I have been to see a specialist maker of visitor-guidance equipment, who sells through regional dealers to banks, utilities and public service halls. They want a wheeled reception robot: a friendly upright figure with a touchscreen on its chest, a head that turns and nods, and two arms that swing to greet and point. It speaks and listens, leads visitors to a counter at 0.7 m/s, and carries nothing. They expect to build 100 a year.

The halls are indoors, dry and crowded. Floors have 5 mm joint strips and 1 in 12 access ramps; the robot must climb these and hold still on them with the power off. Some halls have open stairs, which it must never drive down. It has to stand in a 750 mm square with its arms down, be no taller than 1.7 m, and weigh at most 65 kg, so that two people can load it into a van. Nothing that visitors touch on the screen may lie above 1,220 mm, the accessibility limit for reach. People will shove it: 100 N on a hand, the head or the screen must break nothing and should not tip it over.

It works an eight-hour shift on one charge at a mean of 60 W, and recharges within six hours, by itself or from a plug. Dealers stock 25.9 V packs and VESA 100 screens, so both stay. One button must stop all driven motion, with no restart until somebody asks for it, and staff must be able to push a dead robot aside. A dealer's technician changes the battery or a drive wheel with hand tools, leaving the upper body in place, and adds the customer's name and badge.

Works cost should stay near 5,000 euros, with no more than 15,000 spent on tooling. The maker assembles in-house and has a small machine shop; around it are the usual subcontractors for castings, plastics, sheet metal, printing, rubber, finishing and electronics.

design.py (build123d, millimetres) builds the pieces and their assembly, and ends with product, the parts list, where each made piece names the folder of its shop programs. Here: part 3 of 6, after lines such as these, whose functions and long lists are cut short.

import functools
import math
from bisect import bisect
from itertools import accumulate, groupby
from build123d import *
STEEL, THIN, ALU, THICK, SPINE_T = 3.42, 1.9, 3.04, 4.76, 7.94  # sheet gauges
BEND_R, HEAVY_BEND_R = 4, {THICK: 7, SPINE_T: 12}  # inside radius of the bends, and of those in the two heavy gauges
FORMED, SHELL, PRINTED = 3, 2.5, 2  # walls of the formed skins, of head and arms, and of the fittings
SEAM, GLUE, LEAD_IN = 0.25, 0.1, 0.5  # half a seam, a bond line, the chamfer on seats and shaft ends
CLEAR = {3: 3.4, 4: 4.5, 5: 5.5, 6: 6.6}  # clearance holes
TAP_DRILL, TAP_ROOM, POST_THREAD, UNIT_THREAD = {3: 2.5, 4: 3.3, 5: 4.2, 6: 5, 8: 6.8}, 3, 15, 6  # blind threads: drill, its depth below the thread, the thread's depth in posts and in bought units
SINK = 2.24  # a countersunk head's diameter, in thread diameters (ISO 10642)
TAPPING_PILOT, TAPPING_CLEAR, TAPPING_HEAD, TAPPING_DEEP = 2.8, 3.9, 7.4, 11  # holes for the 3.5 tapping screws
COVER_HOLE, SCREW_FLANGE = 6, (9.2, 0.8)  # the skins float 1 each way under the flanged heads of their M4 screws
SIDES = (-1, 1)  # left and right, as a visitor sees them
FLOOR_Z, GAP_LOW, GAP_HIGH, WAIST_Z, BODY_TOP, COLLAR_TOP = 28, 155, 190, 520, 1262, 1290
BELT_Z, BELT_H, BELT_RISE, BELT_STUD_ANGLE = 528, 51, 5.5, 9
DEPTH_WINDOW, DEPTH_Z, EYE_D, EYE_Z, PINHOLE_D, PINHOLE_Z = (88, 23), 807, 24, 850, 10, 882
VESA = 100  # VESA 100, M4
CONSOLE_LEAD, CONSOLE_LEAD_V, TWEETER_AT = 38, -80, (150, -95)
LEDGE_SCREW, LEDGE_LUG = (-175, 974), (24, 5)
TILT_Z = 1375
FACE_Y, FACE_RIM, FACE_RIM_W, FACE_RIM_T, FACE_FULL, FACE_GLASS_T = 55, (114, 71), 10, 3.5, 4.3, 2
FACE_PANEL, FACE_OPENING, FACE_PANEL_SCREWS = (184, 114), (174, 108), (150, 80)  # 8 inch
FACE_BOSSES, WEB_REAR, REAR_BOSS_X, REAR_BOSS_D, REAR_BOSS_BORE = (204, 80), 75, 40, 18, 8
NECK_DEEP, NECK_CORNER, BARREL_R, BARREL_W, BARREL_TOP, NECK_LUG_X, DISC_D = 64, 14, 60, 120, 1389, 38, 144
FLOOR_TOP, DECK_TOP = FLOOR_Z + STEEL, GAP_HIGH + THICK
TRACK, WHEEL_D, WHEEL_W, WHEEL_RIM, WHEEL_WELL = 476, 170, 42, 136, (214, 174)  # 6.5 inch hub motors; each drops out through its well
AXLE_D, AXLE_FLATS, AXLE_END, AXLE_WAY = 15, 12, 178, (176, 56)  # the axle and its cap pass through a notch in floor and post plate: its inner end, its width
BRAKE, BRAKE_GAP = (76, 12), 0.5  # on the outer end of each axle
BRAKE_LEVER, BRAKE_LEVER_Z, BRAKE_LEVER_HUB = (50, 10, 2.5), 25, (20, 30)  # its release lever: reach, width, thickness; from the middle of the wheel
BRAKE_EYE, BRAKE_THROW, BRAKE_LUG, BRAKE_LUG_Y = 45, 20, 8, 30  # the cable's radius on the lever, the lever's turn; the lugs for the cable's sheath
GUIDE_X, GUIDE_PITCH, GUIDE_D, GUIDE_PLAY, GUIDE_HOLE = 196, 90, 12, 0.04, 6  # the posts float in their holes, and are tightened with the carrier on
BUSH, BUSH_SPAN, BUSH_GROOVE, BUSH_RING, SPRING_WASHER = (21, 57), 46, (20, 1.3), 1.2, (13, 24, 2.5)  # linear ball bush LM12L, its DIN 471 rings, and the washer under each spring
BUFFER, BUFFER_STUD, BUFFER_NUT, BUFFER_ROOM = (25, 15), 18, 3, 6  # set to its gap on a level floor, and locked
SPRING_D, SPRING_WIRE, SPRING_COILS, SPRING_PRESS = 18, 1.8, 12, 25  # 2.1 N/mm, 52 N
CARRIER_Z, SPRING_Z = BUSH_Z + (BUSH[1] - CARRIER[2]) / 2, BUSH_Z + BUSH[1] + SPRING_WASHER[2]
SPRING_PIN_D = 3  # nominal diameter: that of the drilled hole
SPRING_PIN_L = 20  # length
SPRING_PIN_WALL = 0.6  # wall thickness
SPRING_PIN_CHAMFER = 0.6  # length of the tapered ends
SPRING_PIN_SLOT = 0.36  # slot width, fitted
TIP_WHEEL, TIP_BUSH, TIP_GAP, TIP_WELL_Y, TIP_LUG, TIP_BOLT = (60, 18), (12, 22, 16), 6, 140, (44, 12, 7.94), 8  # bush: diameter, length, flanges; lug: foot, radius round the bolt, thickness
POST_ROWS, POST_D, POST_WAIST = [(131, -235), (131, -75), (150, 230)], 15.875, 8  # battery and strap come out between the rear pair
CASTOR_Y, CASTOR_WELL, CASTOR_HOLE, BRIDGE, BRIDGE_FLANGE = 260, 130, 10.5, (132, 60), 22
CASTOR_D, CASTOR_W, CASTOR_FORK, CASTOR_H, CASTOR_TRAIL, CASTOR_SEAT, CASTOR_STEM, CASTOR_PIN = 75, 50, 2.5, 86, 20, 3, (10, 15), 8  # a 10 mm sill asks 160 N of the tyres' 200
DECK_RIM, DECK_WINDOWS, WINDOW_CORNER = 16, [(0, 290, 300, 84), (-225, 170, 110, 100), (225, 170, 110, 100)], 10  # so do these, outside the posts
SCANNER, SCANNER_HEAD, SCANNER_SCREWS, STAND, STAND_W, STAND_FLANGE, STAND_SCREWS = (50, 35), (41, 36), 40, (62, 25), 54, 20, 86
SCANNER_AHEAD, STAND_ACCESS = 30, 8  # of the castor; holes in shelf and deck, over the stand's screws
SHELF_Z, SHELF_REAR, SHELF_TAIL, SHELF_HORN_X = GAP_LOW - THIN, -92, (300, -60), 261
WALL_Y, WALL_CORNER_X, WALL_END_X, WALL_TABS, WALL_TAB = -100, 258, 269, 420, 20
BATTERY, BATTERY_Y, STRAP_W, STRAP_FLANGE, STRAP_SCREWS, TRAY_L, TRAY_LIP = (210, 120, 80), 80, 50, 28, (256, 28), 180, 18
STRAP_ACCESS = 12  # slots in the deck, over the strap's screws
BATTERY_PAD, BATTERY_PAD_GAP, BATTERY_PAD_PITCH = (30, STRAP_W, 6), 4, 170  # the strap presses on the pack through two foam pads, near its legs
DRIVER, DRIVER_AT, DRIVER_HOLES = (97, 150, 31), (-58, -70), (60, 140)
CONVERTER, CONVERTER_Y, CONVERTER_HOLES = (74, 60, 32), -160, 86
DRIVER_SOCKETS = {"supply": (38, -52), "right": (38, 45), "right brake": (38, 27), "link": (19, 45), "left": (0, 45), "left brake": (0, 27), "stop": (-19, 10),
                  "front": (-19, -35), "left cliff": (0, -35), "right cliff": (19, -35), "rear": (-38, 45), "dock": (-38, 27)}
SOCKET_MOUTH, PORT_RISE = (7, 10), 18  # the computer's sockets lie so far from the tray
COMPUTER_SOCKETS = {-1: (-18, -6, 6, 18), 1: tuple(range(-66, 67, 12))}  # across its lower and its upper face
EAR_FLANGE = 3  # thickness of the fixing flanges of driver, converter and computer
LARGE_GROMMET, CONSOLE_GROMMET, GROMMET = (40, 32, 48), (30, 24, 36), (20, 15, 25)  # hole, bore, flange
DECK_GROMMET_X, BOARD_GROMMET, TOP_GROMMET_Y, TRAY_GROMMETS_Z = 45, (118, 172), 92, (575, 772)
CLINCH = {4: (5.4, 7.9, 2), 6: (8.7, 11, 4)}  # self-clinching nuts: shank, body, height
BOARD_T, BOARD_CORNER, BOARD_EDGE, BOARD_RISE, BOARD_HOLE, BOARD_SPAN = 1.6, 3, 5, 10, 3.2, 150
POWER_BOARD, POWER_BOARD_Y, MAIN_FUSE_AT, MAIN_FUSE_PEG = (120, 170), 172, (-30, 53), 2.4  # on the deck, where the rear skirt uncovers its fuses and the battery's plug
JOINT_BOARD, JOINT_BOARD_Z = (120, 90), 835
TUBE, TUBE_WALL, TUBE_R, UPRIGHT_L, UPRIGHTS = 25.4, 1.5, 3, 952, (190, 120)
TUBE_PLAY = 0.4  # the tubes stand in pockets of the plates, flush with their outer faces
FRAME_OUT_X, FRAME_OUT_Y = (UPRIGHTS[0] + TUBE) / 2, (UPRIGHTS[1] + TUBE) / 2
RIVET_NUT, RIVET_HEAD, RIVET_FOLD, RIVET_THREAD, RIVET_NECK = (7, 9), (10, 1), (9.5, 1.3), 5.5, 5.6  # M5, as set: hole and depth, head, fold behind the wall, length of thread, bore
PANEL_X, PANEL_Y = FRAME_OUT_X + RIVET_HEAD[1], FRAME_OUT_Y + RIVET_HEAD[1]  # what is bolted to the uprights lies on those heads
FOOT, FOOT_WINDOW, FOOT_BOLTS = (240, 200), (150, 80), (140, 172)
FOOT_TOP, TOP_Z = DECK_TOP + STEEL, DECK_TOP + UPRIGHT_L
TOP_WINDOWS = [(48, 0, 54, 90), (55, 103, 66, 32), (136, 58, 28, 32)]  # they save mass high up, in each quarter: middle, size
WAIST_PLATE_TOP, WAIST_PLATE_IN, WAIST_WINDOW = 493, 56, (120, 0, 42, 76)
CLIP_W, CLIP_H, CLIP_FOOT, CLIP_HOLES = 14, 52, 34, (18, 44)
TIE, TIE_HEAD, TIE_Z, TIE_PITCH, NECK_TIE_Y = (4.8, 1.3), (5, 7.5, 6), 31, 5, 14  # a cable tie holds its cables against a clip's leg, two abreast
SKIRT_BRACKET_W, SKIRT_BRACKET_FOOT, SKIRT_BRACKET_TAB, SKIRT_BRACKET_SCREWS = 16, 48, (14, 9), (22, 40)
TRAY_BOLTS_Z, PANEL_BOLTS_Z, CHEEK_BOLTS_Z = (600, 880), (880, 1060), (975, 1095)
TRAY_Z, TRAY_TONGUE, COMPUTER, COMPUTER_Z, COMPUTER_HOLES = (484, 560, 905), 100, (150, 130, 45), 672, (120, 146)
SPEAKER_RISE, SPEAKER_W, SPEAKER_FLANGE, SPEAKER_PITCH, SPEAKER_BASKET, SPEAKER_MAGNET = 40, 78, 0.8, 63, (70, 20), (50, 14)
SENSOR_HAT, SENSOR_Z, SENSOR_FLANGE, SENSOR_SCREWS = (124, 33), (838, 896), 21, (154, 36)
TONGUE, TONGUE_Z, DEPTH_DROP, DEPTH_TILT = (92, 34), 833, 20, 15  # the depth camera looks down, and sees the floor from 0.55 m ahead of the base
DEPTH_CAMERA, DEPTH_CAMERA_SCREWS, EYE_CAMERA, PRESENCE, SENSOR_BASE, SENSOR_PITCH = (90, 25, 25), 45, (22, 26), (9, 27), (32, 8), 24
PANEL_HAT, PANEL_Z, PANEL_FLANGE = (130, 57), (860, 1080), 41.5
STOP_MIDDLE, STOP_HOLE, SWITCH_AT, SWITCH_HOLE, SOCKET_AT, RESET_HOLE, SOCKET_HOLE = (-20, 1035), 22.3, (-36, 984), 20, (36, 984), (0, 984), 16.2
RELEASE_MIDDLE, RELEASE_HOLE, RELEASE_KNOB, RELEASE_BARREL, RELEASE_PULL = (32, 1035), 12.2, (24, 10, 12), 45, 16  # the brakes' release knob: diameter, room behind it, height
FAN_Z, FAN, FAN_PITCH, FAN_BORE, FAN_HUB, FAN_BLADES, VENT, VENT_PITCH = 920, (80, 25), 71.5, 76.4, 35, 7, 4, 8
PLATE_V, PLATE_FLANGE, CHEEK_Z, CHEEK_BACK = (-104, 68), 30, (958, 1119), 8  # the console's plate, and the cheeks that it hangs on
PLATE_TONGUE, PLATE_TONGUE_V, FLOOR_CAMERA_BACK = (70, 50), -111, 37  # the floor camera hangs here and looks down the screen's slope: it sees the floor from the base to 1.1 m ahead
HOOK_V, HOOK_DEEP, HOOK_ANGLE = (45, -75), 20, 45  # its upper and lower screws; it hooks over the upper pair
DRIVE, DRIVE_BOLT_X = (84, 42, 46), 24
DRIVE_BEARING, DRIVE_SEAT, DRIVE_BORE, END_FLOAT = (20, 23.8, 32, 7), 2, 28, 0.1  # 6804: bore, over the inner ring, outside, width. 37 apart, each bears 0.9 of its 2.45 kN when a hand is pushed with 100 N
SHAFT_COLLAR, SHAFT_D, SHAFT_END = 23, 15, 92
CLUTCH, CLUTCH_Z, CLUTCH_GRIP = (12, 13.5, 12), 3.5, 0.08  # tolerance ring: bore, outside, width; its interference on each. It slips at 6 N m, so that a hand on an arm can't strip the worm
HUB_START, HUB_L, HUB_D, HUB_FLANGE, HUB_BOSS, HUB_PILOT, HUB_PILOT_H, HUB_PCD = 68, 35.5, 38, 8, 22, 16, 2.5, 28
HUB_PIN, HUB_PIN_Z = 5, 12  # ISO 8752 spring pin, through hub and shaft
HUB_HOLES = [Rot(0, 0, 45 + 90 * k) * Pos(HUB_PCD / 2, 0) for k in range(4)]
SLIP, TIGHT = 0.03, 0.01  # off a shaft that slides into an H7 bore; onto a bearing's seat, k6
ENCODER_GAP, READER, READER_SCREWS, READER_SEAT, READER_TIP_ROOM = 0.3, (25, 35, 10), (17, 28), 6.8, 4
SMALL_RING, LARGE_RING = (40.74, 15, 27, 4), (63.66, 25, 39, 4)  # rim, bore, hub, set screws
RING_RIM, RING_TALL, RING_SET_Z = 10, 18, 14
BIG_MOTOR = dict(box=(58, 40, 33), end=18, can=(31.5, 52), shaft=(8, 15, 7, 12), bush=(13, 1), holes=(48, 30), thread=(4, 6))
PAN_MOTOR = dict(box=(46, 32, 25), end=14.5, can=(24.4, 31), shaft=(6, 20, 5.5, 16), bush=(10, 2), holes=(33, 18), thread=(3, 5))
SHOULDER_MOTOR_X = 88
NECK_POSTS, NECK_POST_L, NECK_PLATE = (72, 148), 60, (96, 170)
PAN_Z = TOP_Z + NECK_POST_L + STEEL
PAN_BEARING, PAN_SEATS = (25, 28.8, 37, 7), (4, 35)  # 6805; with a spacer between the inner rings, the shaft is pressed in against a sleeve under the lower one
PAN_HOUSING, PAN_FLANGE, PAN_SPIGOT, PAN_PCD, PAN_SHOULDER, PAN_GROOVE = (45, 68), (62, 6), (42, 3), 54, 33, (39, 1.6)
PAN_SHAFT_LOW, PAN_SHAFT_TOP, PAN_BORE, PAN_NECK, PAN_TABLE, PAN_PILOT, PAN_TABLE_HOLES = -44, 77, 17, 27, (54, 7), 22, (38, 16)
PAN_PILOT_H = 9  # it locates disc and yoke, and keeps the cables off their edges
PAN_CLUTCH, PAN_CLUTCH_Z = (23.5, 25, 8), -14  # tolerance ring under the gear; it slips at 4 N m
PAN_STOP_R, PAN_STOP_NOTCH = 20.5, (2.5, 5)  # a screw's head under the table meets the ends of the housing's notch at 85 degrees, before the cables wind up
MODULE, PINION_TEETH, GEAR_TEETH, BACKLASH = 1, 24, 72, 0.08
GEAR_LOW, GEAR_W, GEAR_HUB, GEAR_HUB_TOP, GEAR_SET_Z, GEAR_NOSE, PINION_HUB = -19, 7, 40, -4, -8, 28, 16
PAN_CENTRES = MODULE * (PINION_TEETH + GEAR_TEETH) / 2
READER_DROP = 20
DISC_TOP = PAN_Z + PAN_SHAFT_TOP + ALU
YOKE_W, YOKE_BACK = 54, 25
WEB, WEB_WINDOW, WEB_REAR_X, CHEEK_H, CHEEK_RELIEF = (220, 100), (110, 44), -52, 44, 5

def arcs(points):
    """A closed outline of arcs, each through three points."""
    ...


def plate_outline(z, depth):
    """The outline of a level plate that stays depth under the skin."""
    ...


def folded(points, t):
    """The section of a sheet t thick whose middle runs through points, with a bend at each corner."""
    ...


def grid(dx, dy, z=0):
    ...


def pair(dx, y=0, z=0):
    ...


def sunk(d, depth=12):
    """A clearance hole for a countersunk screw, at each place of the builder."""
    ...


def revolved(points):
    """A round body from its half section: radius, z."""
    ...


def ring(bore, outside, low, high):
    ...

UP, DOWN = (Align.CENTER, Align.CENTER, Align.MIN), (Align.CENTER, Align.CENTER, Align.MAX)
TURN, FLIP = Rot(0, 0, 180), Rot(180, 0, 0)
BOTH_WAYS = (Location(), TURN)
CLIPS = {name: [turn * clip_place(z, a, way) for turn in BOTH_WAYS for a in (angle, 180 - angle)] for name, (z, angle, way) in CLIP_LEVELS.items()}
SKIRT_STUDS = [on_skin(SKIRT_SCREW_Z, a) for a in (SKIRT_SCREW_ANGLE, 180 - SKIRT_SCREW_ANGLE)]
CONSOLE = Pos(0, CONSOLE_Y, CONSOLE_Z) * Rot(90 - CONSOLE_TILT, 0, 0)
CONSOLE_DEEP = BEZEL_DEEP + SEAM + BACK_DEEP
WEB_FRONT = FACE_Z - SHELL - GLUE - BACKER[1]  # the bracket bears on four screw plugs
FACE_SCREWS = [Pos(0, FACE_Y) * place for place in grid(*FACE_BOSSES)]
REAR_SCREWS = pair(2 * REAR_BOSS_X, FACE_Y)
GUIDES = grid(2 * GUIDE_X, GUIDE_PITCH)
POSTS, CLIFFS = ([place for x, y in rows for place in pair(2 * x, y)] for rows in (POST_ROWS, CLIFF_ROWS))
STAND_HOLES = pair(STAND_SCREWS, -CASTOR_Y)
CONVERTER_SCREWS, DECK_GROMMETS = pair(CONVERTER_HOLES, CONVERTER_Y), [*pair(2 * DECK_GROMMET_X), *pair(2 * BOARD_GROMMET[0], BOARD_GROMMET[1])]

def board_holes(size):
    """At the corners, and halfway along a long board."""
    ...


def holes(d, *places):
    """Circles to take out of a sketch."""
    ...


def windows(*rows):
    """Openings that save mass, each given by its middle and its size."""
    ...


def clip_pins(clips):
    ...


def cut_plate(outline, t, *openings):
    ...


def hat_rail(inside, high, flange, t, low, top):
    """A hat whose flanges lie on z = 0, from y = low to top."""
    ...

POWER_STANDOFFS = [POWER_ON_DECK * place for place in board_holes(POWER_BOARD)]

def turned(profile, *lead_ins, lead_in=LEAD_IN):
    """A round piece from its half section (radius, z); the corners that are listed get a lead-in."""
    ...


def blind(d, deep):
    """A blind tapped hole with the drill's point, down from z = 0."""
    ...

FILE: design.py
def make_wheel_spring():
    with BuildPart() as spring:
        with BuildSketch():
            Circle(SPRING_D / 2)
            Circle(SPRING_D / 2 - SPRING_WIRE, mode=Mode.SUBTRACT)
        extrude(amount=GAP_HIGH - SPRING_Z)
    return spring.part


def make_scanner_stand():
    with BuildPart() as stand:
        add(hat_rail(*STAND, STAND_FLANGE, THIN, -STAND_W / 2 - SCANNER_AHEAD, STAND_W / 2))
        with Locations(*pair(STAND_SCREWS)):
            Hole(CLEAR[3] / 2, 5)
        with Locations(*[Pos(0, -SCANNER_AHEAD) * place for place in grid(SCANNER_SCREWS, SCANNER_SCREWS, STAND[1])]):
            Hole(CLEAR[3] / 2, 5)
    return stand.part


def make_scanner_shelf():
    """The floor of the scanner's gap; it lies on the shoulders of four deck posts."""
    with BuildPart() as shelf:
        with BuildSketch():
            add(plate_outline(GAP_LOW, FORMED + LEAD_IN))
            with Locations((0, -1)):
                Rectangle(600, 400, align=(Align.CENTER, Align.MIN), mode=Mode.SUBTRACT)
            with Locations((0, SHELF_REAR)):
                RectangleRounded(2 * SHELF_HORN_X, 200, 10, align=(Align.CENTER, Align.MIN), mode=Mode.SUBTRACT)
            with Locations((0, SHELF_TAIL[1])):
                RectangleRounded(SHELF_TAIL[0], 60, 10, align=(Align.CENTER, Align.MAX))
            with Locations(*pair(WALL_TABS, WALL_Y)):
                Rectangle(WALL_TAB + 0.4, ALU + 0.3, mode=Mode.SUBTRACT)
            with Locations((0, -CASTOR_Y - SCANNER_AHEAD - 25)):  # the scanner slides out to the front
                SlotCenterToCenter(50, SCANNER_HEAD[0] + 3, rotation=90, mode=Mode.SUBTRACT)
            add([holes(POST_WAIST + 0.4, *POSTS[:4]), holes(STAND_ACCESS, *STAND_HOLES)], mode=Mode.SUBTRACT)
        extrude(amount=THIN, dir=(0, 0, 1))
    return shelf.part


def make_scanner_wall():
    """The back of the scanner's gap; the deck holds its tabs in the shelf."""
    with BuildPart() as wall:
        extrude(folded([(-WALL_END_X, -2), (-WALL_CORNER_X, WALL_Y), (WALL_CORNER_X, WALL_Y), (WALL_END_X, -2)], ALU), GAP_HIGH - GAP_LOW, dir=(0, 0, 1))
        with Locations(*pair(WALL_TABS, WALL_Y)):
            Box(WALL_TAB, ALU, THIN, align=DOWN)
    return wall.part


SKIRT_BRACKETS = [turn * Plane((stud.position.X, stud.position.Y, DECK_TOP), Plane(stud).x_dir, (0, 0, 1)).location for turn in BOTH_WAYS for stud in SKIRT_STUDS]  # y points inward
SKIRT_TAB = SKIRT_BRACKETS[0].inverse() * SKIRT_STUDS[0] * Pos(0, 0, -FORMED - 0.3 - STEEL / 2)
SKIRT_TAB_ENDS = [(SKIRT_TAB * Pos(0, v)).position for v in (-SKIRT_BRACKET_TAB[0], SKIRT_BRACKET_TAB[1])]
SKIRT_BRACKET_HOLES = [Pos(0, SKIRT_TAB_ENDS[0].Y + y) for y in SKIRT_BRACKET_SCREWS]
DECK_BRACKET_HOLES = [Pos(0, 0, -DECK_TOP) * bracket * place for bracket in SKIRT_BRACKETS for place in SKIRT_BRACKET_HOLES]


def make_skirt_bracket():
    knee, tip = SKIRT_TAB_ENDS
    with BuildPart() as bracket:
        with BuildSketch(Plane.YZ):
            add(folded([(knee.Y + SKIRT_BRACKET_FOOT, STEEL / 2), (knee.Y, STEEL / 2), (knee.Y, knee.Z), (tip.Y, tip.Z)], STEEL))
        extrude(amount=SKIRT_BRACKET_W / 2, both=True)
        with Locations(*SKIRT_BRACKET_HOLES):
            Hole(CLEAR[4] / 2, 5)
        with Locations(SKIRT_TAB):
            Hole(4 / 2, 5)  # M4
    return bracket.part


def make_deck():
    access = [place * SlotCenterToCenter(STRAP_SCREWS[1], STRAP_ACCESS, rotation=90) for place in pair(STRAP_SCREWS[0], BATTERY_Y)]
    return cut_plate(plate_outline(DECK_TOP, FORMED + 1), THICK, holes(CLEAR[4], *POSTS), holes(GUIDE_HOLE, *GUIDES), holes(CLEAR[6], *pair(2 * GUIDE_X)), holes(LARGE_GROMMET[0], *DECK_GROMMETS), *access,
                     windows(*DECK_WINDOWS) & plate_outline(DECK_TOP, FORMED + 1 + DECK_RIM), holes(STAND_ACCESS, *STAND_HOLES),
                     holes(CLINCH[6][0], *grid(*FOOT_BOLTS)), holes(4, *CONVERTER_SCREWS, *DECK_BRACKET_HOLES), holes(3, *POWER_STANDOFFS))  # M4, M3


def circuit_board(size, *pegs):
    return cut_plate(RectangleRounded(*size, BOARD_CORNER), BOARD_T, holes(BOARD_HOLE, *board_holes(size)), *pegs)


def make_power_board():
    return circuit_board(POWER_BOARD, holes(MAIN_FUSE_PEG, MAIN_FUSE_AT))


def make_joint_board():
    return circuit_board(JOINT_BOARD)


# ================================================================ frame and what it carries
TRAY_AT = Pos(0, -PANEL_Y) * Rot(90, 0, 0)  # x across, y up from the floor, z forward
PANEL_AT = TURN * TRAY_AT
JOINT_AT, COMPUTER_AT = (TRAY_AT * Pos(0, z) * Rot(0, 180, 0) for z in (JOINT_BOARD_Z, COMPUTER_Z))  # on the tray's back, where the rear shell uncovers them
PLATE_AT = CONSOLE * Pos(0, 0, -CONSOLE_DEEP)
HOOK_SCREWS = [Pos(s * (PANEL_X + 2 * ALU), v, -HOOK_DEEP) * Rot(0, s * 90, 0) for v in HOOK_V for s in SIDES]
TOP_GROMMETS = [Pos(0, y) for y in (-TOP_GROMMET_Y, 0, TOP_GROMMET_Y)]
SHOULDER_BOLTS = grid(2 * SHOULDER_MOTOR_X + DRIVE[2], 2 * DRIVE_BOLT_X)
TRAY_BOLTS, PANEL_BOLTS = ([place for z in levels for place in pair(UPRIGHTS[0], z)] for levels in (TRAY_BOLTS_Z, PANEL_BOLTS_Z))
CHEEK_BOLTS = [Pos(s * (PANEL_X + ALU), -UPRIGHTS[1] / 2, z) * Rot(0, s * 90, 0) for s in SIDES for z in CHEEK_BOLTS_Z]
LEDGE_SCREWS = [Pos(s * (PANEL_X + ALU), *LEDGE_SCREW) * Rot(0, s * 90, 0) for s in SIDES]
COMPUTER_SCREWS = [Pos(0, COMPUTER_Z) * place for place in grid(*COMPUTER_HOLES)]
SENSOR_HAT_SCREWS = [Pos(0, sum(SENSOR_Z) / 2) * place for place in grid(*SENSOR_SCREWS)]
SPEAKER_SCREWS = [Pos(0, BELT_Z) * place for place in grid(SPEAKER_PITCH, SPEAKER_PITCH)]
TRAY_STANDOFFS = [*SPEAKER_SCREWS, *[Pos(0, JOINT_BOARD_Z) * place for place in board_holes(JOINT_BOARD)]]
WAIST_PIN_Z = WAIST_PLATE_TOP - STEEL - RIVET_NUT[0] / 2  # pins in these holes carry the waist plates while they are welded
UPRIGHT_HOLES = [*[Pos(0, 0, z - DECK_TOP) * Rot(90, 0, 0) for z in sorted({WAIST_PIN_Z, *TRAY_BOLTS_Z, *PANEL_BOLTS_Z})], *[Pos(0, 0, z - DECK_TOP) * Rot(0, 90, 0) for z in CHEEK_BOLTS_Z]]
TONGUE_AT = Pos(0, TONGUE_Z, SENSOR_HAT[1] + ALU / 2) * Rot(DEPTH_TILT, 0, 0)
DEPTH_SEAT = TONGUE_AT * Pos(0, -DEPTH_DROP, ALU / 2)
SENSOR_HOLES = [*[DEPTH_SEAT * place for place in pair(DEPTH_CAMERA_SCREWS, z=-ALU)], *pair(SENSOR_PITCH, EYE_Z, SENSOR_HAT[1]), *pair(SENSOR_PITCH, PINHOLE_Z, SENSOR_HAT[1])]
FLOOR_CAMERA_SEAT = Pos(0, PLATE_TONGUE_V - ALU / 2, -FLOOR_CAMERA_BACK) * Rot(90, 0, 0)
FLOOR_CAMERA_HOLES = [FLOOR_CAMERA_SEAT * place for place in pair(DEPTH_CAMERA_SCREWS, z=-ALU)]
FAN_SCREWS = [Pos(0, FAN_Z) * place for place in grid(FAN_PITCH, FAN_PITCH)]


def tube_pockets():
    with BuildSketch() as pockets:
        with Locations(*grid(UPRIGHTS[0] + TUBE_PLAY, UPRIGHTS[1])):  # the play lies outboard
            RectangleRounded(TUBE + TUBE_PLAY, TUBE + TUBE_PLAY, TUBE_R - 1)
    return pockets.sketch


def make_foot_plate():
    return cut_plate(RectangleRounded(*FOOT, 10), STEEL, RectangleRounded(*FOOT_WINDOW, 15), tube_pockets(), holes(CLEAR[6], *grid(*FOOT_BOLTS)))


def make_upright():
    with BuildPart() as tube:
        with BuildSketch():
            RectangleRounded(TUBE, TUBE, TUBE_R)
            RectangleRounded(TUBE - 2 * TUBE_WALL, TUBE - 2 * TUBE_WALL, TUBE_R - TUBE_WALL, mode=Mode.SUBTRACT)
        extrude(amount=UPRIGHT_L)
        with Locations(*UPRIGHT_HOLES):
            Hole(RIVET_NUT[0] / 2, TUBE)
    return tube.part


def make_waist_plate():
    with BuildPart() as plate:
        with BuildSketch():
            add(plate_outline(WAIST_PLATE_TOP, FORMED + 1))
            with Locations((WAIST_PLATE_IN, 0)):
                Rectangle(300, 300, align=(Align.MAX, Align.CENTER), mode=Mode.SUBTRACT)
            add([tube_pockets(), clip_pins(CLIPS["waist"]), windows(WAIST_WINDOW)], mode=Mode.SUBTRACT)
        extrude(amount=STEEL, dir=(0, 0, 1))
    return plate.part

def make_top_plate():
    openings = windows(*[(i * x, j * y, *size) for x, y, *size in TOP_WINDOWS for i in SIDES for j in SIDES])
    return cut_plate(plate_outline(TOP_Z, FORMED + 1.5), STEEL, openings, tube_pockets(), clip_pins(CLIPS["chest"]), holes(GROMMET[0], *TOP_GROMMETS), holes(CLEAR[6], *SHOULDER_BOLTS, *grid(*NECK_POSTS)))


def make_electronics_tray():
    low, step, top = TRAY_Z
    with BuildSketch() as outline:
        with Locations((0, top)):
            Rectangle(2 * FRAME_OUT_X, top - step, align=(Align.CENTER, Align.MAX))
            Rectangle(TRAY_TONGUE, top - low, align=(Align.CENTER, Align.MAX))
        fillet(outline.vertices(), 6)
    return cut_plate(outline.sketch, ALU, holes(CLEAR[5], *TRAY_BOLTS), holes(CLINCH[4][0], *COMPUTER_SCREWS, *SENSOR_HAT_SCREWS), holes(GROMMET[0], *[(0, z) for z in TRAY_GROMMETS_Z]), holes(3, *TRAY_STANDOFFS))  # M3


def make_sensor_bracket():
    with BuildPart() as bracket:
        add(hat_rail(*SENSOR_HAT, SENSOR_FLANGE, ALU, *SENSOR_Z))
        root, tip = TONGUE_AT.position, (TONGUE_AT * Pos(0, -TONGUE[1])).position
        with BuildSketch(Plane.YZ):
            add(folded([(SENSOR_Z[0], root.Z), (root.Y, root.Z), (tip.Y, tip.Z)], ALU))
        extrude(amount=TONGUE[0] / 2, both=True)
        with Locations(*SENSOR_HAT_SCREWS):
            Hole(CLEAR[4] / 2, 5)
        with Locations(*SENSOR_HOLES):
            Hole(CLEAR[3] / 2, 5)
    return bracket.part


def make_service_panel():
    with BuildPart() as panel:
        add(hat_rail(*PANEL_HAT, PANEL_FLANGE, THIN, *PANEL_Z))
        with Locations(*PANEL_BOLTS):
            Hole(CLEAR[5] / 2, 5)
        with BuildSketch(Plane.XY.offset(PANEL_HAT[1])):
            add([holes(STOP_HOLE, STOP_MIDDLE), holes(RELEASE_HOLE, RELEASE_MIDDLE), holes(SWITCH_HOLE, SWITCH_AT), holes(SOCKET_HOLE, SOCKET_AT, RESET_HOLE), holes(CLEAR[5], *FAN_SCREWS)])
            for v in range(-4 * VENT_PITCH, 5 * VENT_PITCH, VENT_PITCH):
                with Locations((0, FAN_Z + v)):
                    SlotOverall(2 * round(math.sqrt((FAN_BORE / 2) ** 2 - v * v)), VENT)
        extrude(amount=THIN, mode=Mode.SUBTRACT)
    return panel.part


def make_console_plate():
    """Goes on the console on the bench; its flanges are screwed to the cheeks from outside."""
    x = PANEL_X + 1.5 * ALU
    with BuildPart() as plate:
        with BuildSketch(Plane.XZ.offset(-PLATE_V[0])):
            add(folded([(-x, -PLATE_FLANGE), (-x, -ALU / 2), (x, -ALU / 2), (x, -PLATE_FLANGE)], ALU))
        extrude(amount=PLATE_V[1] - PLATE_V[0], dir=(0, 1, 0))
        with BuildSketch(Plane.YZ):
            add(folded([(PLATE_V[0], -ALU / 2), (PLATE_TONGUE_V, -ALU / 2), (PLATE_TONGUE_V, -PLATE_TONGUE[1])], ALU))
        extrude(amount=PLATE_TONGUE[0] / 2, both=True)
        with Locations(*FLOOR_CAMERA_HOLES):
            Hole(CLEAR[3] / 2, 5)
        with Locations(*grid(VESA, VESA)):
            Hole(CLEAR[4] / 2, 5)
        with Locations((0, CONSOLE_LEAD_V)):
            Hole(CONSOLE_GROMMET[0] / 2, 5)
        with Locations(*HOOK_SCREWS[2:]):
            Hole(CLEAR[4] / 2, 5)
        with BuildSketch(Plane.YZ):  # the hooks
            with Locations(Pos(HOOK_V[0], -HOOK_DEEP) * Rot(0, 0, HOOK_ANGLE) * Pos(-PLATE_FLANGE / 2, 0)):
                SlotCenterToCenter(PLATE_FLANGE, CLEAR[4])
        extrude(amount=x + ALU, both=True, mode=Mode.SUBTRACT)
    return plate.part


def from_the_side(*places):
    return [Pos(place.position.Y, place.position.Z) for place in places]


CHEEK_NUTS = from_the_side(*[PLATE_AT * screw for screw in HOOK_SCREWS[::2]])


def make_console_cheek():
    """x to the rear, y up."""
    nose = [place.position for place in from_the_side(*[PLATE_AT * Pos(0, v, -CHEEK_BACK) for v in PLATE_V])]
    with BuildSketch() as outline:
        Polygon(nose[0], *[((TUBE - UPRIGHTS[1]) / 2, z) for z in CHEEK_Z], nose[1], align=None)
        fillet(outline.vertices(), 6)
    return cut_plate(outline.sketch, ALU, holes(CLEAR[5], *from_the_side(*CHEEK_BOLTS[:2])), holes(CLINCH[4][0], *CHEEK_NUTS), holes(3, LEDGE_SCREW))  # M3


# ================================================================ the drive of the shoulders and the head's tilt
TO_X, TO_Y = Rot(0, 90, 0), Rot(-90, 0, 0)  # turn z onto x, and onto y
DRIVE_BOLTS = [Pos(s * DRIVE_BOLT_X, -DRIVE[1] / 2, DRIVE[2] / 2) * Rot(90, 0, 0) for s in SIDES]


def motor_holes(motor):
    return [Pos(motor["end"] - motor["box"][0] / 2, 0) * place for place in grid(*motor["holes"])]


def reader_holes(ring):
    return [Pos(ring[0] / 2 + ENCODER_GAP + READER_SCREWS[0], s * READER_SCREWS[1] / 2) for s in SIDES]


def make_drive_block():
    deep, r, seat = DRIVE[2], DRIVE_BEARING[2] / 2, DRIVE_SEAT - END_FLOAT
    with BuildPart() as block:
        Box(*DRIVE, align=UP)
        add(revolved([(0, 0), (DRIVE_BORE / 2, 0), (DRIVE_BORE / 2, seat), (r, seat), (r, deep - LEAD_IN), (r + LEAD_IN, deep), (0, deep)]), mode=Mode.SUBTRACT)  # H7 for two 6804
        with Locations(*motor_holes(BIG_MOTOR)):
            Hole(CLEAR[4] / 2, deep)
        with Locations(*[place * Pos(0, 0, deep) for place in reader_holes(SMALL_RING)]):  # room for the tips of the reader's screws
            Hole(CLEAR[4] / 2, READER_TIP_ROOM)
        with Locations(*DRIVE_BOLTS):
            add(blind(6, POST_THREAD), mode=Mode.SUBTRACT)
    return block.part


def make_drive_cap():
    with BuildPart() as cap:
        with BuildSketch():
            RectangleRounded(*DRIVE[:2], 2)
            add([holes(DRIVE_BORE, (0, 0)), holes(3, *reader_holes(SMALL_RING))], mode=Mode.SUBTRACT)  # M3
        extrude(amount=STEEL)
        with Locations(*[place * Pos(0, 0, STEEL) for place in motor_holes(BIG_MOTOR)]):
            sunk(4)
    return cap.part


def make_drive_shaft():
    """Both bearings are pressed on to its collar by their inner rings, and then slide into the block with it."""
    seat, collar, end, socket = (DRIVE_BEARING[0] + TIGHT) / 2, SHAFT_COLLAR / 2, (SHAFT_D - SLIP) / 2, CLUTCH[1] / 2
    floor, low, high, step = CLUTCH_Z + CLUTCH[2], DRIVE_SEAT + DRIVE_BEARING[3], DRIVE[2] - DRIVE_BEARING[3], HUB_START - RING_TALL
    with BuildPart() as shaft:
        add(turned([(0, floor), (socket, floor), (socket, DRIVE_SEAT), (seat, DRIVE_SEAT), (seat, low), (collar, low), (collar, high), (seat, high), (seat, step), (end, step), (end, SHAFT_END), (0, SHAFT_END)], 2, 3, 8, 10))
        with Locations(Pos(0, 0, HUB_START + HUB_PIN_Z) * TO_Y):
            Hole(HUB_PIN / 2, SHAFT_D)
    return shaft.part


def sleeve_bore():
    """Round the motor's shaft and its flat, with room for retaining compound."""
    d, _, across, _ = BIG_MOTOR["shaft"]
    with BuildSketch() as bore:
        Circle(d / 2 + SLIP)
        with Locations((0, across - d / 2 + SLIP)):
            Rectangle(d, d, align=(Align.CENTER, Align.MIN), mode=Mode.SUBTRACT)
    return bore.sketch


def sleeve_blank():
    return turned([(0, 0), (CLUTCH[0] / 2, 0), (CLUTCH[0] / 2, CLUTCH[2]), (0, CLUTCH[2])], 1, 2)


def make_clutch_sleeve():
    with BuildPart() as sleeve:
        add(sleeve_blank())
        extrude(sleeve_bore(), CLUTCH[2], mode=Mode.SUBTRACT)
    return sleeve.part


def make_drive_hub():
    r, floor, neck, top = SHAFT_D / 2, SHAFT_END - HUB_START + 2, HUB_L - HUB_FLANGE, HUB_L + HUB_PILOT_H
    with BuildPart() as hub:
        add(turned([(0, floor), (r, floor), (r, 0), (HUB_BOSS / 2, 0), (HUB_BOSS / 2, neck), (HUB_D / 2, neck), (HUB_D / 2, HUB_L), (HUB_PILOT / 2, HUB_L), (HUB_PILOT / 2, top), (0, top)], 2, 3, 5, 6, 8))
        with Locations(*[place * Pos(0, 0, HUB_L) for place in HUB_HOLES]):
            Hole(4 / 2, HUB_FLANGE)  # M4
        with Locations(Pos(0, 0, HUB_PIN_Z) * TO_Y):
            Hole(HUB_PIN / 2, HUB_BOSS)
    return hub.part


# ================================================================ neck
PAN_AT = Pos(0, 0, PAN_Z)
PAN_MOTOR_AT = Pos(0, PAN_CENTRES) * FLIP
PAN_READER_AT = Pos(0, 0, -STEEL - READER_DROP) * Rot(0, 0, -90) * FLIP
PAN_SCREWS = [Rot(0, 0, 45 + 90 * k) * Pos(PAN_PCD / 2, 0) for k in range(4)]
TILT_AT = Pos(-DRIVE[2] / 2, 0, TILT_Z) * TO_X
CHEEK_X = HUB_START + HUB_L - DRIVE[2] / 2
PANEL_SCREWS = [Pos(0, FACE_Y) * place for place in grid(*FACE_PANEL_SCREWS)]
PAN_MOTOR_HOLES = [PAN_MOTOR_AT * place * FLIP for place in motor_holes(PAN_MOTOR)]
PAN_STOP = Pos(0, -PAN_STOP_R, PAN_SHAFT_TOP - PAN_TABLE[1]) * FLIP
PAN_READER_HOLES = [Rot(0, 0, -90) * place for place in reader_holes(LARGE_RING)]


def neck_plate(stock):
    """The seats of housing and motor are bored H7 in one set-up, and set the gears' centres."""
    return cut_plate(RectangleRounded(*NECK_PLATE, 10), STEEL, holes(PAN_SPIGOT[0] - stock, (0, 0)), holes(PAN_MOTOR["bush"][0] - stock, (0, PAN_CENTRES)), holes(CLEAR[6], *grid(*NECK_POSTS)),
                     holes(CLEAR[3], *PAN_MOTOR_HOLES), holes(3, *PAN_SCREWS, *PAN_READER_HOLES))  # M3


def make_neck_plate():
    return neck_plate(0)


def make_pan_housing():
    r, spigot, clip, top = PAN_BEARING[2] / 2, (PAN_SPIGOT[0] - SLIP) / 2, PAN_SEATS[1] + PAN_BEARING[3], PAN_HOUSING[1]
    with BuildPart() as housing:
        add(turned([(PAN_SHOULDER / 2, -PAN_SPIGOT[1]), (spigot, -PAN_SPIGOT[1]), (spigot, 0), (PAN_FLANGE[0] / 2, 0), (PAN_FLANGE[0] / 2, PAN_FLANGE[1]), (PAN_HOUSING[0] / 2, PAN_FLANGE[1]),
                    (PAN_HOUSING[0] / 2, top), (r, top), (r, clip + PAN_GROOVE[1]), (PAN_GROOVE[0] / 2, clip + PAN_GROOVE[1]), (PAN_GROOVE[0] / 2, clip), (r, clip), (r, PAN_SEATS[0]), (PAN_SHOULDER / 2, PAN_SEATS[0])], 1, 6, 7))  # H7 for two 6805
        with Locations(*PAN_SCREWS):
            Hole(CLEAR[3] / 2, PAN_FLANGE[1])
        with Locations((0, PAN_STOP_NOTCH[0], top)):
            Box(PAN_FLANGE[0], PAN_FLANGE[0], PAN_STOP_NOTCH[1], align=(Align.CENTER, Align.MAX, Align.MAX), mode=Mode.SUBTRACT)
    return housing.part


def spacer(outside, bore):
    length = PAN_SEATS[1] - PAN_SEATS[0] - PAN_BEARING[3]
    return turned([(bore / 2, 0), (outside / 2 - 0.05, 0), (outside / 2 - 0.05, length), (bore / 2, length)], 1, 2)


def make_pan_spacer():
    return spacer(PAN_BEARING[2], PAN_SHOULDER)


def make_pan_inner_spacer():
    return spacer(PAN_BEARING[1], PAN_BEARING[0] + 0.2)


def make_pan_shaft():
    r, seat, table, top = PAN_BEARING[0] / 2, PAN_SEATS[1] + PAN_BEARING[3], PAN_SHAFT_TOP - PAN_TABLE[1], PAN_SHAFT_TOP + PAN_PILOT_H
    end, fit = r - SLIP / 2, r + TIGHT / 2
    with BuildPart() as shaft:
        add(turned([(PAN_BORE / 2, PAN_SHAFT_LOW), (end, PAN_SHAFT_LOW), (end, PAN_SEATS[0] - 1), (fit, PAN_SEATS[0]), (fit, seat), (PAN_NECK / 2, seat), (PAN_NECK / 2, table), (PAN_TABLE[0] / 2, table),
                    (PAN_TABLE[0] / 2, PAN_SHAFT_TOP), (PAN_PILOT / 2, PAN_SHAFT_TOP), (PAN_PILOT / 2, top), (PAN_BORE / 2, top)], 0, 1, 10, 11))
        add(ring(*PAN_CLUTCH[:2], PAN_CLUTCH_Z - GLUE, PAN_CLUTCH_Z + PAN_CLUTCH[2] + GLUE), mode=Mode.SUBTRACT)  # groove of the tolerance ring
        with Locations(PAN_STOP):
            Hole(5 / 2, PAN_TABLE[1])  # M5
        with Locations(*grid(*PAN_TABLE_HOLES, PAN_SHAFT_TOP)):
            Hole(4 / 2, PAN_TABLE[1])  # M4
    return shaft.part


def spur(teeth):
    """Involute teeth of 20 degrees, the first on x."""
    pitch = MODULE * teeth / 2
    base, root, tip = pitch * math.cos(math.radians(20)), pitch - 1.25 * MODULE, pitch + MODULE
    involute = lambda r: math.tan(math.acos(min(base / r, 1))) - math.acos(min(base / r, 1))
    half = lambda r: (math.pi * MODULE / 2 - BACKLASH) / (2 * pitch) + involute(pitch) - involute(r)
    tooth = [(root, -half(root)), (pitch, -half(pitch)), (tip, -half(tip)), (tip, 0), (tip, half(tip)), (pitch, half(pitch)), (root, half(root)), (root, math.pi / teeth)]
    return arcs([(r * math.cos(a + math.tau * k / teeth), r * math.sin(a + math.tau * k / teeth)) for k in range(teeth) for r, a in tooth])


def gear_blank(teeth, bore, steps):
    """From the toothed face at z = 0; steps: each further diameter, and the height at which it ends."""
    tip, profile, z = MODULE * (teeth / 2 + 1), [], GEAR_W
    for d, end in steps:
        profile, z = [*profile, (d / 2, z), (d / 2, end)], end
    return turned([(bore / 2, 0), (tip, 0), (tip, GEAR_W), *profile, (bore / 2, z)], 0, len(profile) + 3)


def gear_wheel(teeth, bore, steps):
    with BuildPart() as gear:
        add(gear_blank(teeth, bore, steps))
        with BuildSketch():
            Circle(MODULE * teeth)
            add(spur(teeth), mode=Mode.SUBTRACT)
        extrude(amount=GEAR_W, mode=Mode.SUBTRACT)
    return gear.part


PAN_GEAR = (GEAR_TEETH, PAN_BEARING[0], [(GEAR_HUB, GEAR_HUB_TOP - GEAR_LOW), (GEAR_NOSE, PAN_SEATS[0] - GEAR_LOW)])  # its nose bears on the lower inner ring
PAN_PINION = (PINION_TEETH, PAN_MOTOR["shaft"][0], [(PINION_HUB, GEAR_HUB_TOP - GEAR_LOW)])


def make_pan_gear():
    return gear_wheel(*PAN_GEAR)


def make_pan_pinion():
    with BuildPart() as pinion:
        add(gear_wheel(*PAN_PINION))
        with Locations(Pos(0, 0, GEAR_SET_Z - GEAR_LOW) * TO_X):
            Cylinder(4 / 2, PINION_HUB, align=UP, mode=Mode.SUBTRACT)  # M4
    return pinion.part


def make_neck_disc():
    return cut_plate(Circle(DISC_D / 2), ALU, holes(PAN_PILOT + 0.2, (0, 0)), holes(CLEAR[4], *grid(*PAN_TABLE_HOLES)), holes(3, *pair(2 * NECK_LUG_X)))  # M3


def make_tilt_yoke():
    front, axis = -(DRIVE[1] + THICK) / 2, TILT_Z - DISC_TOP
    with BuildPart() as yoke:
        with BuildSketch(Plane.YZ):
            add(folded([(YOKE_BACK, THICK / 2), (front, THICK / 2), (front, axis + DRIVE[0] / 2)], THICK))
        extrude(amount=YOKE_W / 2, both=True)
        Hole(PAN_PILOT / 2 + GLUE, 5)
        with Locations(*grid(*PAN_TABLE_HOLES)):
            Hole(CLEAR[4] / 2, 5)
        with Locations(*[Pos(0, 0, -DISC_TOP) * TILT_AT * bolt for bolt in DRIVE_BOLTS]):
            Hole(CLEAR[6] / 2, 5)
    return yoke.part


def make_head_bracket():
    """A U in the head's coordinates: the front web carries face panel and front shell, the cheek sits on the hub, the rear web takes the rear shell."""
    x, front, rear = CHEEK_X + THICK / 2, WEB_FRONT - THICK / 2, THICK / 2 - WEB_REAR
    cheek, relief = Plane.YZ.offset(CHEEK_X), CHEEK_X - HEAVY_BEND_R[THICK] - CHEEK_RELIEF
    with BuildPart() as bracket:
        with BuildSketch(Plane.XY.offset(WEB_FRONT)):
            with Locations((0, FACE_Y)):
                RectangleRounded(*WEB, 8)
                RectangleRounded(*WEB_WINDOW, 8, mode=Mode.SUBTRACT)
            with Locations((relief, FACE_Y)):
                Rectangle(WEB[0], CHEEK_H + 2 * CHEEK_RELIEF, align=(Align.MIN, Align.CENTER), mode=Mode.SUBTRACT)
        extrude(amount=-THICK)
        with BuildSketch(Plane.XZ.offset(-FACE_Y)):
            add(folded([(relief - CHEEK_RELIEF, front), (x, front), (x, rear), (WEB_REAR_X, rear)], THICK))
        extrude(amount=CHEEK_H / 2, both=True)
        with BuildSketch(cheek):
            Circle(HUB_D / 2 + 2)
            Polygon((0, -HUB_D / 2 - 2), (FACE_Y, -HUB_D), (FACE_Y, HUB_D), (0, HUB_D / 2 + 2), align=None)
        extrude(amount=THICK)
        with Locations(cheek):
            Hole(HUB_PILOT / 2 + GLUE, 5)
            with Locations(*HUB_HOLES):
                Hole(CLEAR[4] / 2, 5)
        with Locations((0, 0, WEB_FRONT)):
            with Locations(*FACE_SCREWS):
                Hole(TAPPING_CLEAR / 2, 5)
            with Locations(*PANEL_SCREWS):
                Hole(CLEAR[3] / 2, 5)
        with Locations(*[place * Pos(0, 0, -WEB_REAR) for place in REAR_SCREWS]):
            Hole(4 / 2, 5)  # M4
    return bracket.part


# ================================================================ standard parts, drawn simply
HEADS = {"ISO4762": {3: (5.5, 3), 4: (7, 4), 5: (8.5, 5), 6: (10, 6), 8: (13, 8)}, "ISO7380": {4: (7.6, 2.2), 5: (9.5, 2.75)}, "TAPPING": {3.5: (6.6, 2.9), 4.8: (9.1, 4)}}
KEYS = {3: 2, 4: 2.5, 5: 3, 6: 4, 8: 5.3}


@functools.cache
def screw(standard, d, length):
    """The face that bears lies at z = 0, the shank points down."""
    r, top = d / 2, 0
    if standard == "ISO10642":
        head = [(SINK * r, 0), (r, r - SINK * r)]
    elif standard == "ISO4026":
        head = [(r, 0)]
    else:
        wide, top = HEADS[standard][d]
        head = [(wide / 2 - (0.4 if standard == "ISO4762" else wide / 5), top), (wide / 2, top - (0.4 if standard == "ISO4762" else 0.6 * top)), (wide / 2, 0), (r, 0)]
    tip = [(r, 0.8 * d - length), (0.1 * d, -length)] if standard == "TAPPING" else [(r, 0.12 * d - length), (0.38 * d, -length)]
    with BuildPart() as fastener:
        add(revolved([(0, top), *head, *tip, (0, -length)]))
        with BuildSketch(Plane.XY.offset(top)):
            if standard == "TAPPING":
                Rectangle(d, d / 4)
                Rectangle(d / 4, d)
            else:
                RegularPolygon((KEYS[d] + {"ISO4762": 0.7, "ISO4026": -0.5}.get(standard, 0)) / 2, 6, major_radius=False)
        extrude(amount=-0.4 * d, mode=Mode.SUBTRACT)
    return fastener.part


def flanged_screw(length):
    with BuildPart() as fastener:
        add([screw("ISO7380", 4, length), ring(4, SCREW_FLANGE[0], 0, SCREW_FLANGE[1])])
    return fastener.part


def make_spring_pin_pin():
    with BuildPart() as pin:
        with Locations((0, 0, -SPRING_PIN_L / 2)):
            Cylinder(SPRING_PIN_D / 2, SPRING_PIN_L)
            chamfer(pin.edges().filter_by(GeomType.CIRCLE), SPRING_PIN_CHAMFER, 0.5 * SPRING_PIN_WALL)
            Cylinder(SPRING_PIN_D / 2 - SPRING_PIN_WALL, SPRING_PIN_L, mode=Mode.SUBTRACT)
        with Locations((0, -SPRING_PIN_D / 2, -SPRING_PIN_L / 2)):
            Box(SPRING_PIN_SLOT, SPRING_PIN_D, SPRING_PIN_L, mode=Mode.SUBTRACT)
    return pin.part


def spring_pin():
    with BuildPart() as pin:
        add(turned([(HUB_PIN / 2 - 1, -HUB_BOSS / 2), (HUB_PIN / 2, -HUB_BOSS / 2), (HUB_PIN / 2, HUB_BOSS / 2), (HUB_PIN / 2 - 1, HUB_BOSS / 2)], 1, 2))
        Box(0.6, HUB_PIN, HUB_BOSS, align=(Align.CENTER, Align.MAX, Align.CENTER), mode=Mode.SUBTRACT)
    return pin.part


@functools.cache
def nut(d, flats, high):
    with BuildPart() as piece:
        with BuildSketch():
            RegularPolygon(flats / 2, 6, major_radius=False)
            Circle(d / 2, mode=Mode.SUBTRACT)
        extrude(amount=high)
    return piece.part


def standoff(d, flats, length, thread, stud=0):
    with BuildPart() as piece:
        with BuildSketch():
            RegularPolygon(flats / 2, 6, major_radius=False)
        extrude(amount=length)
        with Locations(*[(0, 0, z) for z in (length, 0)[:1 if stud else 2]]):
            Hole(d / 2, thread)
        if stud:
            Cylinder(d / 2, stud, align=DOWN)
    return piece.part


def lock_nut(d, flats, high, collar):
    with BuildPart() as piece:
        add(nut(d, flats, high))
        add(ring(d, flats - 1, high, high + collar))
    return piece.part


def rivet_nut():
    hole, deep = RIVET_NUT
    with BuildPart() as piece:
        add([ring(5, hole, -deep, RIVET_THREAD - deep), ring(RIVET_NECK, hole, RIVET_THREAD - deep, 0)])
        add([ring(RIVET_NECK, RIVET_HEAD[0], 0, RIVET_HEAD[1]), ring(RIVET_NECK, RIVET_FOLD[0], -TUBE_WALL - RIVET_FOLD[1], -TUBE_WALL)])
    return piece.part


def tolerance_ring(size):  # a split band of corrugated spring steel, drawn over its crests
    bore, outside, wide = size
    with BuildPart() as band:
        add(ring(bore - CLUTCH_GRIP, outside + CLUTCH_GRIP, 0, wide))
        Box(1, 2 * outside, wide, align=(Align.CENTER, Align.MAX, Align.MIN), mode=Mode.SUBTRACT)
    return band.part


def cable_tie(rows):
    """Round the leg of a clip and so many rows of cables on it."""
    with BuildPart() as tie:
        with BuildSketch(Plane.XY.offset(TIE_Z)) as loop:
            Polygon((-STEEL, -CLIP_W / 2), (0, -CLIP_W / 2), (rows * TIE_PITCH, -TIE_PITCH), (rows * TIE_PITCH, TIE_PITCH), (0, CLIP_W / 2), (-STEEL, CLIP_W / 2), align=None)
            fillet(loop.vertices().group_by(Axis.X)[-1], TIE_PITCH / 2)
            inside = loop.face()
            offset(amount=TIE[1])
            add(inside, mode=Mode.SUBTRACT)
        extrude(amount=TIE[0] / 2, both=True)
        with Locations((-STEEL, 0, TIE_Z)):
            Box(*TIE_HEAD, align=(Align.MAX, Align.CENTER, Align.CENTER))
    return tie.part


def clinch_nut(d):
    shank, wide, high = CLINCH[d]
    return revolved([(d / 2, -0.9), (shank / 2, -0.9), (shank / 2, 0), (wide / 2, 0), (wide / 2, high), (d / 2, high)])


def inner_ring(bearing):
    bore, over, _, wide = bearing
    return turned([(bore / 2, 0), (over / 2, 0), (over / 2, wide), (bore / 2, wide)], 0, 3, lead_in=0.3)


def outer_ring(bearing):
    _, over, outside, wide = bearing
    return turned([(over / 2 + 0.05, 0), (outside / 2, 0), (outside / 2, wide), (over / 2 + 0.05, wide)], 1, 2, lead_in=0.3)


def grommet(size, panel):
    hole, bore, flange = (d / 2 for d in size)
    return revolved([(bore, 2), (flange - 1, 2), (flange, 1), (flange, 0), (hole, 0), (hole, -panel), (flange, -panel), (flange, -panel - 1), (flange - 1, -panel - 2), (bore, -panel - 2)])


def ball_bush():
    (outside, length), bore = BUSH, (GUIDE_D + GUIDE_PLAY) / 2
    with BuildPart() as bush:
        add(turned([(bore, 0), ((outside - SLIP) / 2, 0), ((outside - SLIP) / 2, length), (bore, length)], 1, 2))
        for z in ((length - BUSH_SPAN) / 2, (length + BUSH_SPAN) / 2 - BUSH_GROOVE[1]):
            add(ring(BUSH_GROOVE[0], outside + 1, z, z + BUSH_GROOVE[1]), mode=Mode.SUBTRACT)
    return bush.part


def rubber_buffer():
    with BuildPart() as buffer:
        Cylinder(BUFFER[0] / 2, BUFFER[1], align=DOWN)
        fillet(buffer.edges().sort_by(Axis.Z)[0], 1.5)
        Cylinder(6 / 2, BUFFER_STUD, align=UP)
    return buffer.part


def circlip(groove, t, wide, lug, gap, side):
    """On a shaft (side 1) or in a bore (-1): it thins toward its two lugs."""
    r = groove / 2
    with BuildPart() as clip:
        with BuildSketch():
            Circle(r + side * lug if side > 0 else r)
            Circle(r if side > 0 else r - lug, mode=Mode.SUBTRACT)
            Rectangle(gap + 2 * lug, 2 * r, align=(Align.CENTER, Align.MAX), mode=Mode.INTERSECT)
            with BuildSketch(mode=Mode.PRIVATE) as band:
                with Locations((0, 0.2 * wide * (side > 0))):
                    Circle(r + 0.8 * wide * (side > 0))
                with Locations((0, -0.2 * wide * (side < 0))):
                    Circle(r - 0.8 * wide * (side < 0), mode=Mode.SUBTRACT)
            add(band.sketch)
            Rectangle(gap, 2 * r, align=(Align.CENTER, Align.MAX), mode=Mode.SUBTRACT)
        extrude(amount=t)
    return clip.part


# ================================================================ bought units; none of their insides is drawn
ROTOR_DISH = WHEEL_W / 2 - 4  # the rotor's outer cover, from the middle of the wheel


def hub_motor_stator():
    """With the brake. z runs outward along the axle from the middle of the wheel, -x is up."""
    end, near, far, (reach, wide, t) = AXLE_END - TRACK / 2, ROTOR_DISH + BRAKE_GAP, WHEEL_W / 2 - 1 + BRAKE[1], BRAKE_LEVER
    with BuildPart() as stator:
        add(revolved([(0, end), (AXLE_D / 2, end), (AXLE_D / 2, -13), (55, -13), (55, 13), (AXLE_D / 2, 13), (AXLE_D / 2, near), (BRAKE[0] / 2, near), (BRAKE[0] / 2, far), (0, far)]))
        with Locations(*[(s * AXLE_FLATS, 0, -WHEEL_W / 2 - 2) for s in SIDES]):
            Box(AXLE_FLATS, AXLE_D, -end, align=DOWN, mode=Mode.SUBTRACT)
        with BuildSketch(Plane.XY.offset(BRAKE_LEVER_Z - GLUE)):  # the lever's way, to either side
            Circle(BRAKE_LEVER_HUB[1] / 2 + 0.5)
            for angle in (-BRAKE_THROW, -BRAKE_THROW / 2, 0, BRAKE_THROW / 2, BRAKE_THROW):
                Rectangle(reach, wide, rotation=angle, align=(Align.MAX, Align.CENTER))
            Circle(BRAKE_LEVER_HUB[0] / 2, mode=Mode.SUBTRACT)
        extrude(amount=t + 2 * GLUE, mode=Mode.SUBTRACT)
        with Locations(*[(0, s * BRAKE_LUG_Y, BRAKE_LEVER_Z + t / 2) for s in SIDES]):
            Box(reach, BRAKE_LUG, BRAKE_LUG, align=(Align.MAX, Align.CENTER, Align.CENTER))
            with Locations(Pos(-BRAKE_EYE, 0) * TO_Y):
                Hole(1.5, BRAKE_LUG)
    return stator.part


def brake_lever():
    reach, wide, t = BRAKE_LEVER
    with BuildPart() as lever:
        with BuildSketch(Plane.XY.offset(BRAKE_LEVER_Z)):
            Circle(BRAKE_LEVER_HUB[1] / 2)
            with Locations((-reach / 2, 0)):
                SlotOverall(reach, wide)
            add([holes(BRAKE_LEVER_HUB[0] + GLUE, (0, 0)), holes(4, (-BRAKE_EYE, 0))], mode=Mode.SUBTRACT)
        extrude(amount=t)
    return lever.part


def hub_motor_rotor():
    w, r, bore = WHEEL_W / 2 - 1, WHEEL_RIM / 2, AXLE_D / 2 + 0.05
    return revolved([(bore, -w), (r, -w), (r, w), (r - 8, w), (r - 12, ROTOR_DISH), (bore, ROTOR_DISH), (bore, 13.1), (55.3, 13.1), (55.3, -13.1), (bore, -13.1)])


def hub_motor_tyre():
    with BuildPart() as tyre:
        Cylinder(WHEEL_D / 2, WHEEL_W)
        fillet(tyre.edges().filter_by(GeomType.CIRCLE), 4)
        Hole(WHEEL_RIM / 2, WHEEL_W)
    return tyre.part


def anti_tip_bush():
    """z runs outward from the lug."""
    d, length, flange = TIP_BUSH
    rim, bore = (length - TIP_WHEEL[1]) / 2 - LEAD_IN, TIP_BOLT / 2 + 0.05
    return revolved([(bore, 0), (flange / 2, 0), (flange / 2, rim), (d / 2, rim), (d / 2, length - rim), (flange / 2, length - rim), (flange / 2, length), (bore, length)])


def anti_tip_wheel():
    with BuildPart() as wheel:
        with Locations((0, 0, TIP_BUSH[1] / 2)):
            Cylinder(TIP_WHEEL[0] / 2, TIP_WHEEL[1])
        fillet(wheel.edges().filter_by(GeomType.CIRCLE), 2)
        Hole(TIP_BUSH[0] / 2 + 0.05, TIP_BUSH[1])
    return wheel.part


CASTOR_AXLE = Pos(CASTOR_TRAIL, 0, CASTOR_D / 2 - CASTOR_H) * Rot(90, 0, 0)


def castor_mount():
    with BuildPart() as mount:
        Cylinder(CASTOR_STEM[0] / 2, CASTOR_STEM[1], align=UP)
        with BuildSketch():
            RegularPolygon(0.8 * CASTOR_STEM[0], 6, major_radius=False)
        extrude(amount=-CASTOR_SEAT)
        Cylinder(CASTOR_PIN / 2, CASTOR_SEAT + CASTOR_FORK + 1, align=DOWN)
        with Locations((0, 0, -CASTOR_SEAT - CASTOR_FORK - 0.2)):  # the king pin's head
            Cylinder(CASTOR_PIN, 1.5, align=DOWN)
    return mount.part


def castor_fork():
    top, axle = -CASTOR_SEAT - 0.1, CASTOR_D / 2 - CASTOR_H
    with BuildPart() as fork:
        with BuildSketch(Plane.XZ) as cheek:
            Polygon((-20, top), (-20, top - 8), (CASTOR_TRAIL - 5, axle - 8), (CASTOR_TRAIL + 9, axle - 8), (CASTOR_TRAIL + 9, axle + 8), (20, top), align=None)
            fillet(cheek.vertices().group_by(Axis.Y)[0], 5)
        extrude(amount=CASTOR_W / 2 + CASTOR_FORK + 0.5, both=True)
        with Locations((0, 0, top - CASTOR_FORK)):
            Box(2 * CASTOR_D, CASTOR_W + 1, CASTOR_H, align=DOWN, mode=Mode.SUBTRACT)
        Hole(CASTOR_PIN / 2 + 0.1, CASTOR_SEAT + CASTOR_FORK + 1)
        with Locations(CASTOR_AXLE):
            Cylinder(CASTOR_PIN / 2, CASTOR_W + 2)
    return fork.part


def castor_wheel():
    with BuildPart() as wheel:
        Cylinder(CASTOR_D / 2, CASTOR_W)
        fillet(wheel.edges().filter_by(GeomType.CIRCLE), 1)
        Hole(CASTOR_PIN / 2 + 0.1, CASTOR_W)
    return wheel.part


def worm_motor(motor):
    """Gearbox and motor; the output points along z, the motor lies at -x."""
    (length, wide, high), (can, can_l), (thread, deep) = motor["box"], motor["can"], motor["thread"]
    with BuildPart() as case:
        with Locations((motor["end"], 0)):
            Box(length, wide, high, align=(Align.MAX, Align.CENTER, Align.MAX))
        fillet(case.edges().filter_by(Axis.Z), 3)
        Cylinder((motor["bush"][0] - SLIP) / 2, motor["bush"][1], align=UP)
        with Locations(Pos(motor["end"] - length, 0, -high / 2) * TO_X):
            Cylinder(can / 2, can_l, align=DOWN)
            Cylinder(can / 5, can_l + 2.4, align=DOWN)
            with Locations(*[(0, s * can / 3) for s in SIDES]):  # the two solder tags
                Box(2.8, 0.5, can_l + 8, align=DOWN)
        Hole(motor["shaft"][0] / 2 + 0.05, high)
        with Locations(*motor_holes(motor)):
            Hole(thread / 2, deep)
    return case.part


def worm_shaft(motor):
    d, out, across, flat = motor["shaft"]
    with BuildPart() as shaft:
        with Locations((0, 0, out)):
            Cylinder(d / 2, out + motor["box"][2], align=DOWN)
        chamfer(shaft.edges().filter_by(GeomType.CIRCLE), 0.4)
        with Locations((across, 0, out)):
            Box(d, d, flat, align=DOWN, mode=Mode.SUBTRACT)
    return shaft.part


RING_SET_SCREWS = [Pos(0, 0, RING_SET_Z) * way for way in (TO_X, TO_Y)]

def encoder_ring(size):
    rim, bore, hub, thread = size
    with BuildPart() as piece:
        add(turned([(bore / 2, 0), (rim / 2, 0), (rim / 2, RING_RIM), (hub / 2, RING_RIM), (hub / 2, RING_TALL), (bore / 2, RING_TALL)], 4))
        with Locations(*RING_SET_SCREWS):
            Cylinder(thread / 2, hub, align=UP, mode=Mode.SUBTRACT)
    return piece.part


def encoder_reader(size):
    face = size[0] / 2 + ENCODER_GAP
    with BuildPart() as reader:
        with Locations((face, 0)):
            Box(*READER, align=(Align.MIN, Align.CENTER, Align.MIN))
        fillet(reader.edges().filter_by(Axis.Z), 1.5)
        with Locations(*[place * Pos(0, 0, READER[2]) for place in reader_holes(size)]):
            CounterBoreHole(CLEAR[3] / 2, 2.9, READER[2] - READER_SEAT, READER[2])
        with Locations(Pos(face + READER[0], 0, READER[2] / 2) * TO_X):  # the cable's sleeve
            Cylinder(3.4, 4, align=UP)
    return reader.part


def unit(size, corner, tapped=()):
    """A cased unit that stands on z = 0, with M3 holes in its underside."""
    with BuildPart() as case:
        with BuildSketch():
            RectangleRounded(*size[:2], corner)
        extrude(amount=size[2])
        for place in tapped:
            with Locations(place):
                Hole(3 / 2, UNIT_THREAD)
    return case.part


def finned(size, flange, screws, fins, sockets, thread=4):
    """A unit in a finned case, on a flange with four or two holes, and the mouths of its sockets."""
    with BuildPart() as case:
        Box(*size, align=UP)
        with Locations((0, 0, size[2])):
            with GridLocations(size[0] / (fins + 1), 0, fins, 1):
                Box(size[0] / (fins + 1) - 3, size[1], 6, align=DOWN, mode=Mode.SUBTRACT)
        Box(*flange, EAR_FLANGE, align=UP)
        with Locations(*screws):
            Hole(CLEAR[thread] / 2, EAR_FLANGE)
        with Locations(*sockets):
            Box(SOCKET_MOUTH[0] + 4, SOCKET_MOUTH[1] + 4, 7, align=DOWN)
            Box(*SOCKET_MOUTH, 0.8, align=DOWN, mode=Mode.SUBTRACT)
    return case.part


def wheel_controller():
    return finned((DRIVER[0], DRIVER[1] - 24, DRIVER[2]), DRIVER[:2], grid(*DRIVER_HOLES), 9, [Pos(*at, DRIVER[2]) for at in DRIVER_SOCKETS.values()], thread=3)


def converter():
    return finned(CONVERTER, (CONVERTER_HOLES + 10, 20), pair(CONVERTER_HOLES), 7, [place * Rot(90, 0, 0) for place in pair(30, -CONVERTER[1] / 2, CONVERTER[2] / 2)])


def computer():
    sockets = [Pos(x, end * COMPUTER[1] / 2, PORT_RISE) * Rot(-90 * end, 0, 0) for end, xs in COMPUTER_SOCKETS.items() for x in xs]
    return finned(COMPUTER, (COMPUTER[0], COMPUTER_HOLES[1] + 14), grid(*COMPUTER_HOLES), 15, sockets)


def battery():
    with BuildPart() as pack:
        Box(*BATTERY, align=UP)
        fillet(pack.edges(), 5)
    return pack.part


def battery_pad():
    with BuildPart() as pad:
        Box(*BATTERY_PAD, align=DOWN)
    return pad.part


def scanner():
    with BuildPart() as lidar:
        add(unit((SCANNER[0], *SCANNER), 5, grid(SCANNER_SCREWS, SCANNER_SCREWS)))
        with Locations((0, 0, SCANNER[1])):
            Cone(SCANNER_HEAD[0] / 2, SCANNER_HEAD[0] / 2 - 3, SCANNER_HEAD[1], align=UP)
    return lidar.part
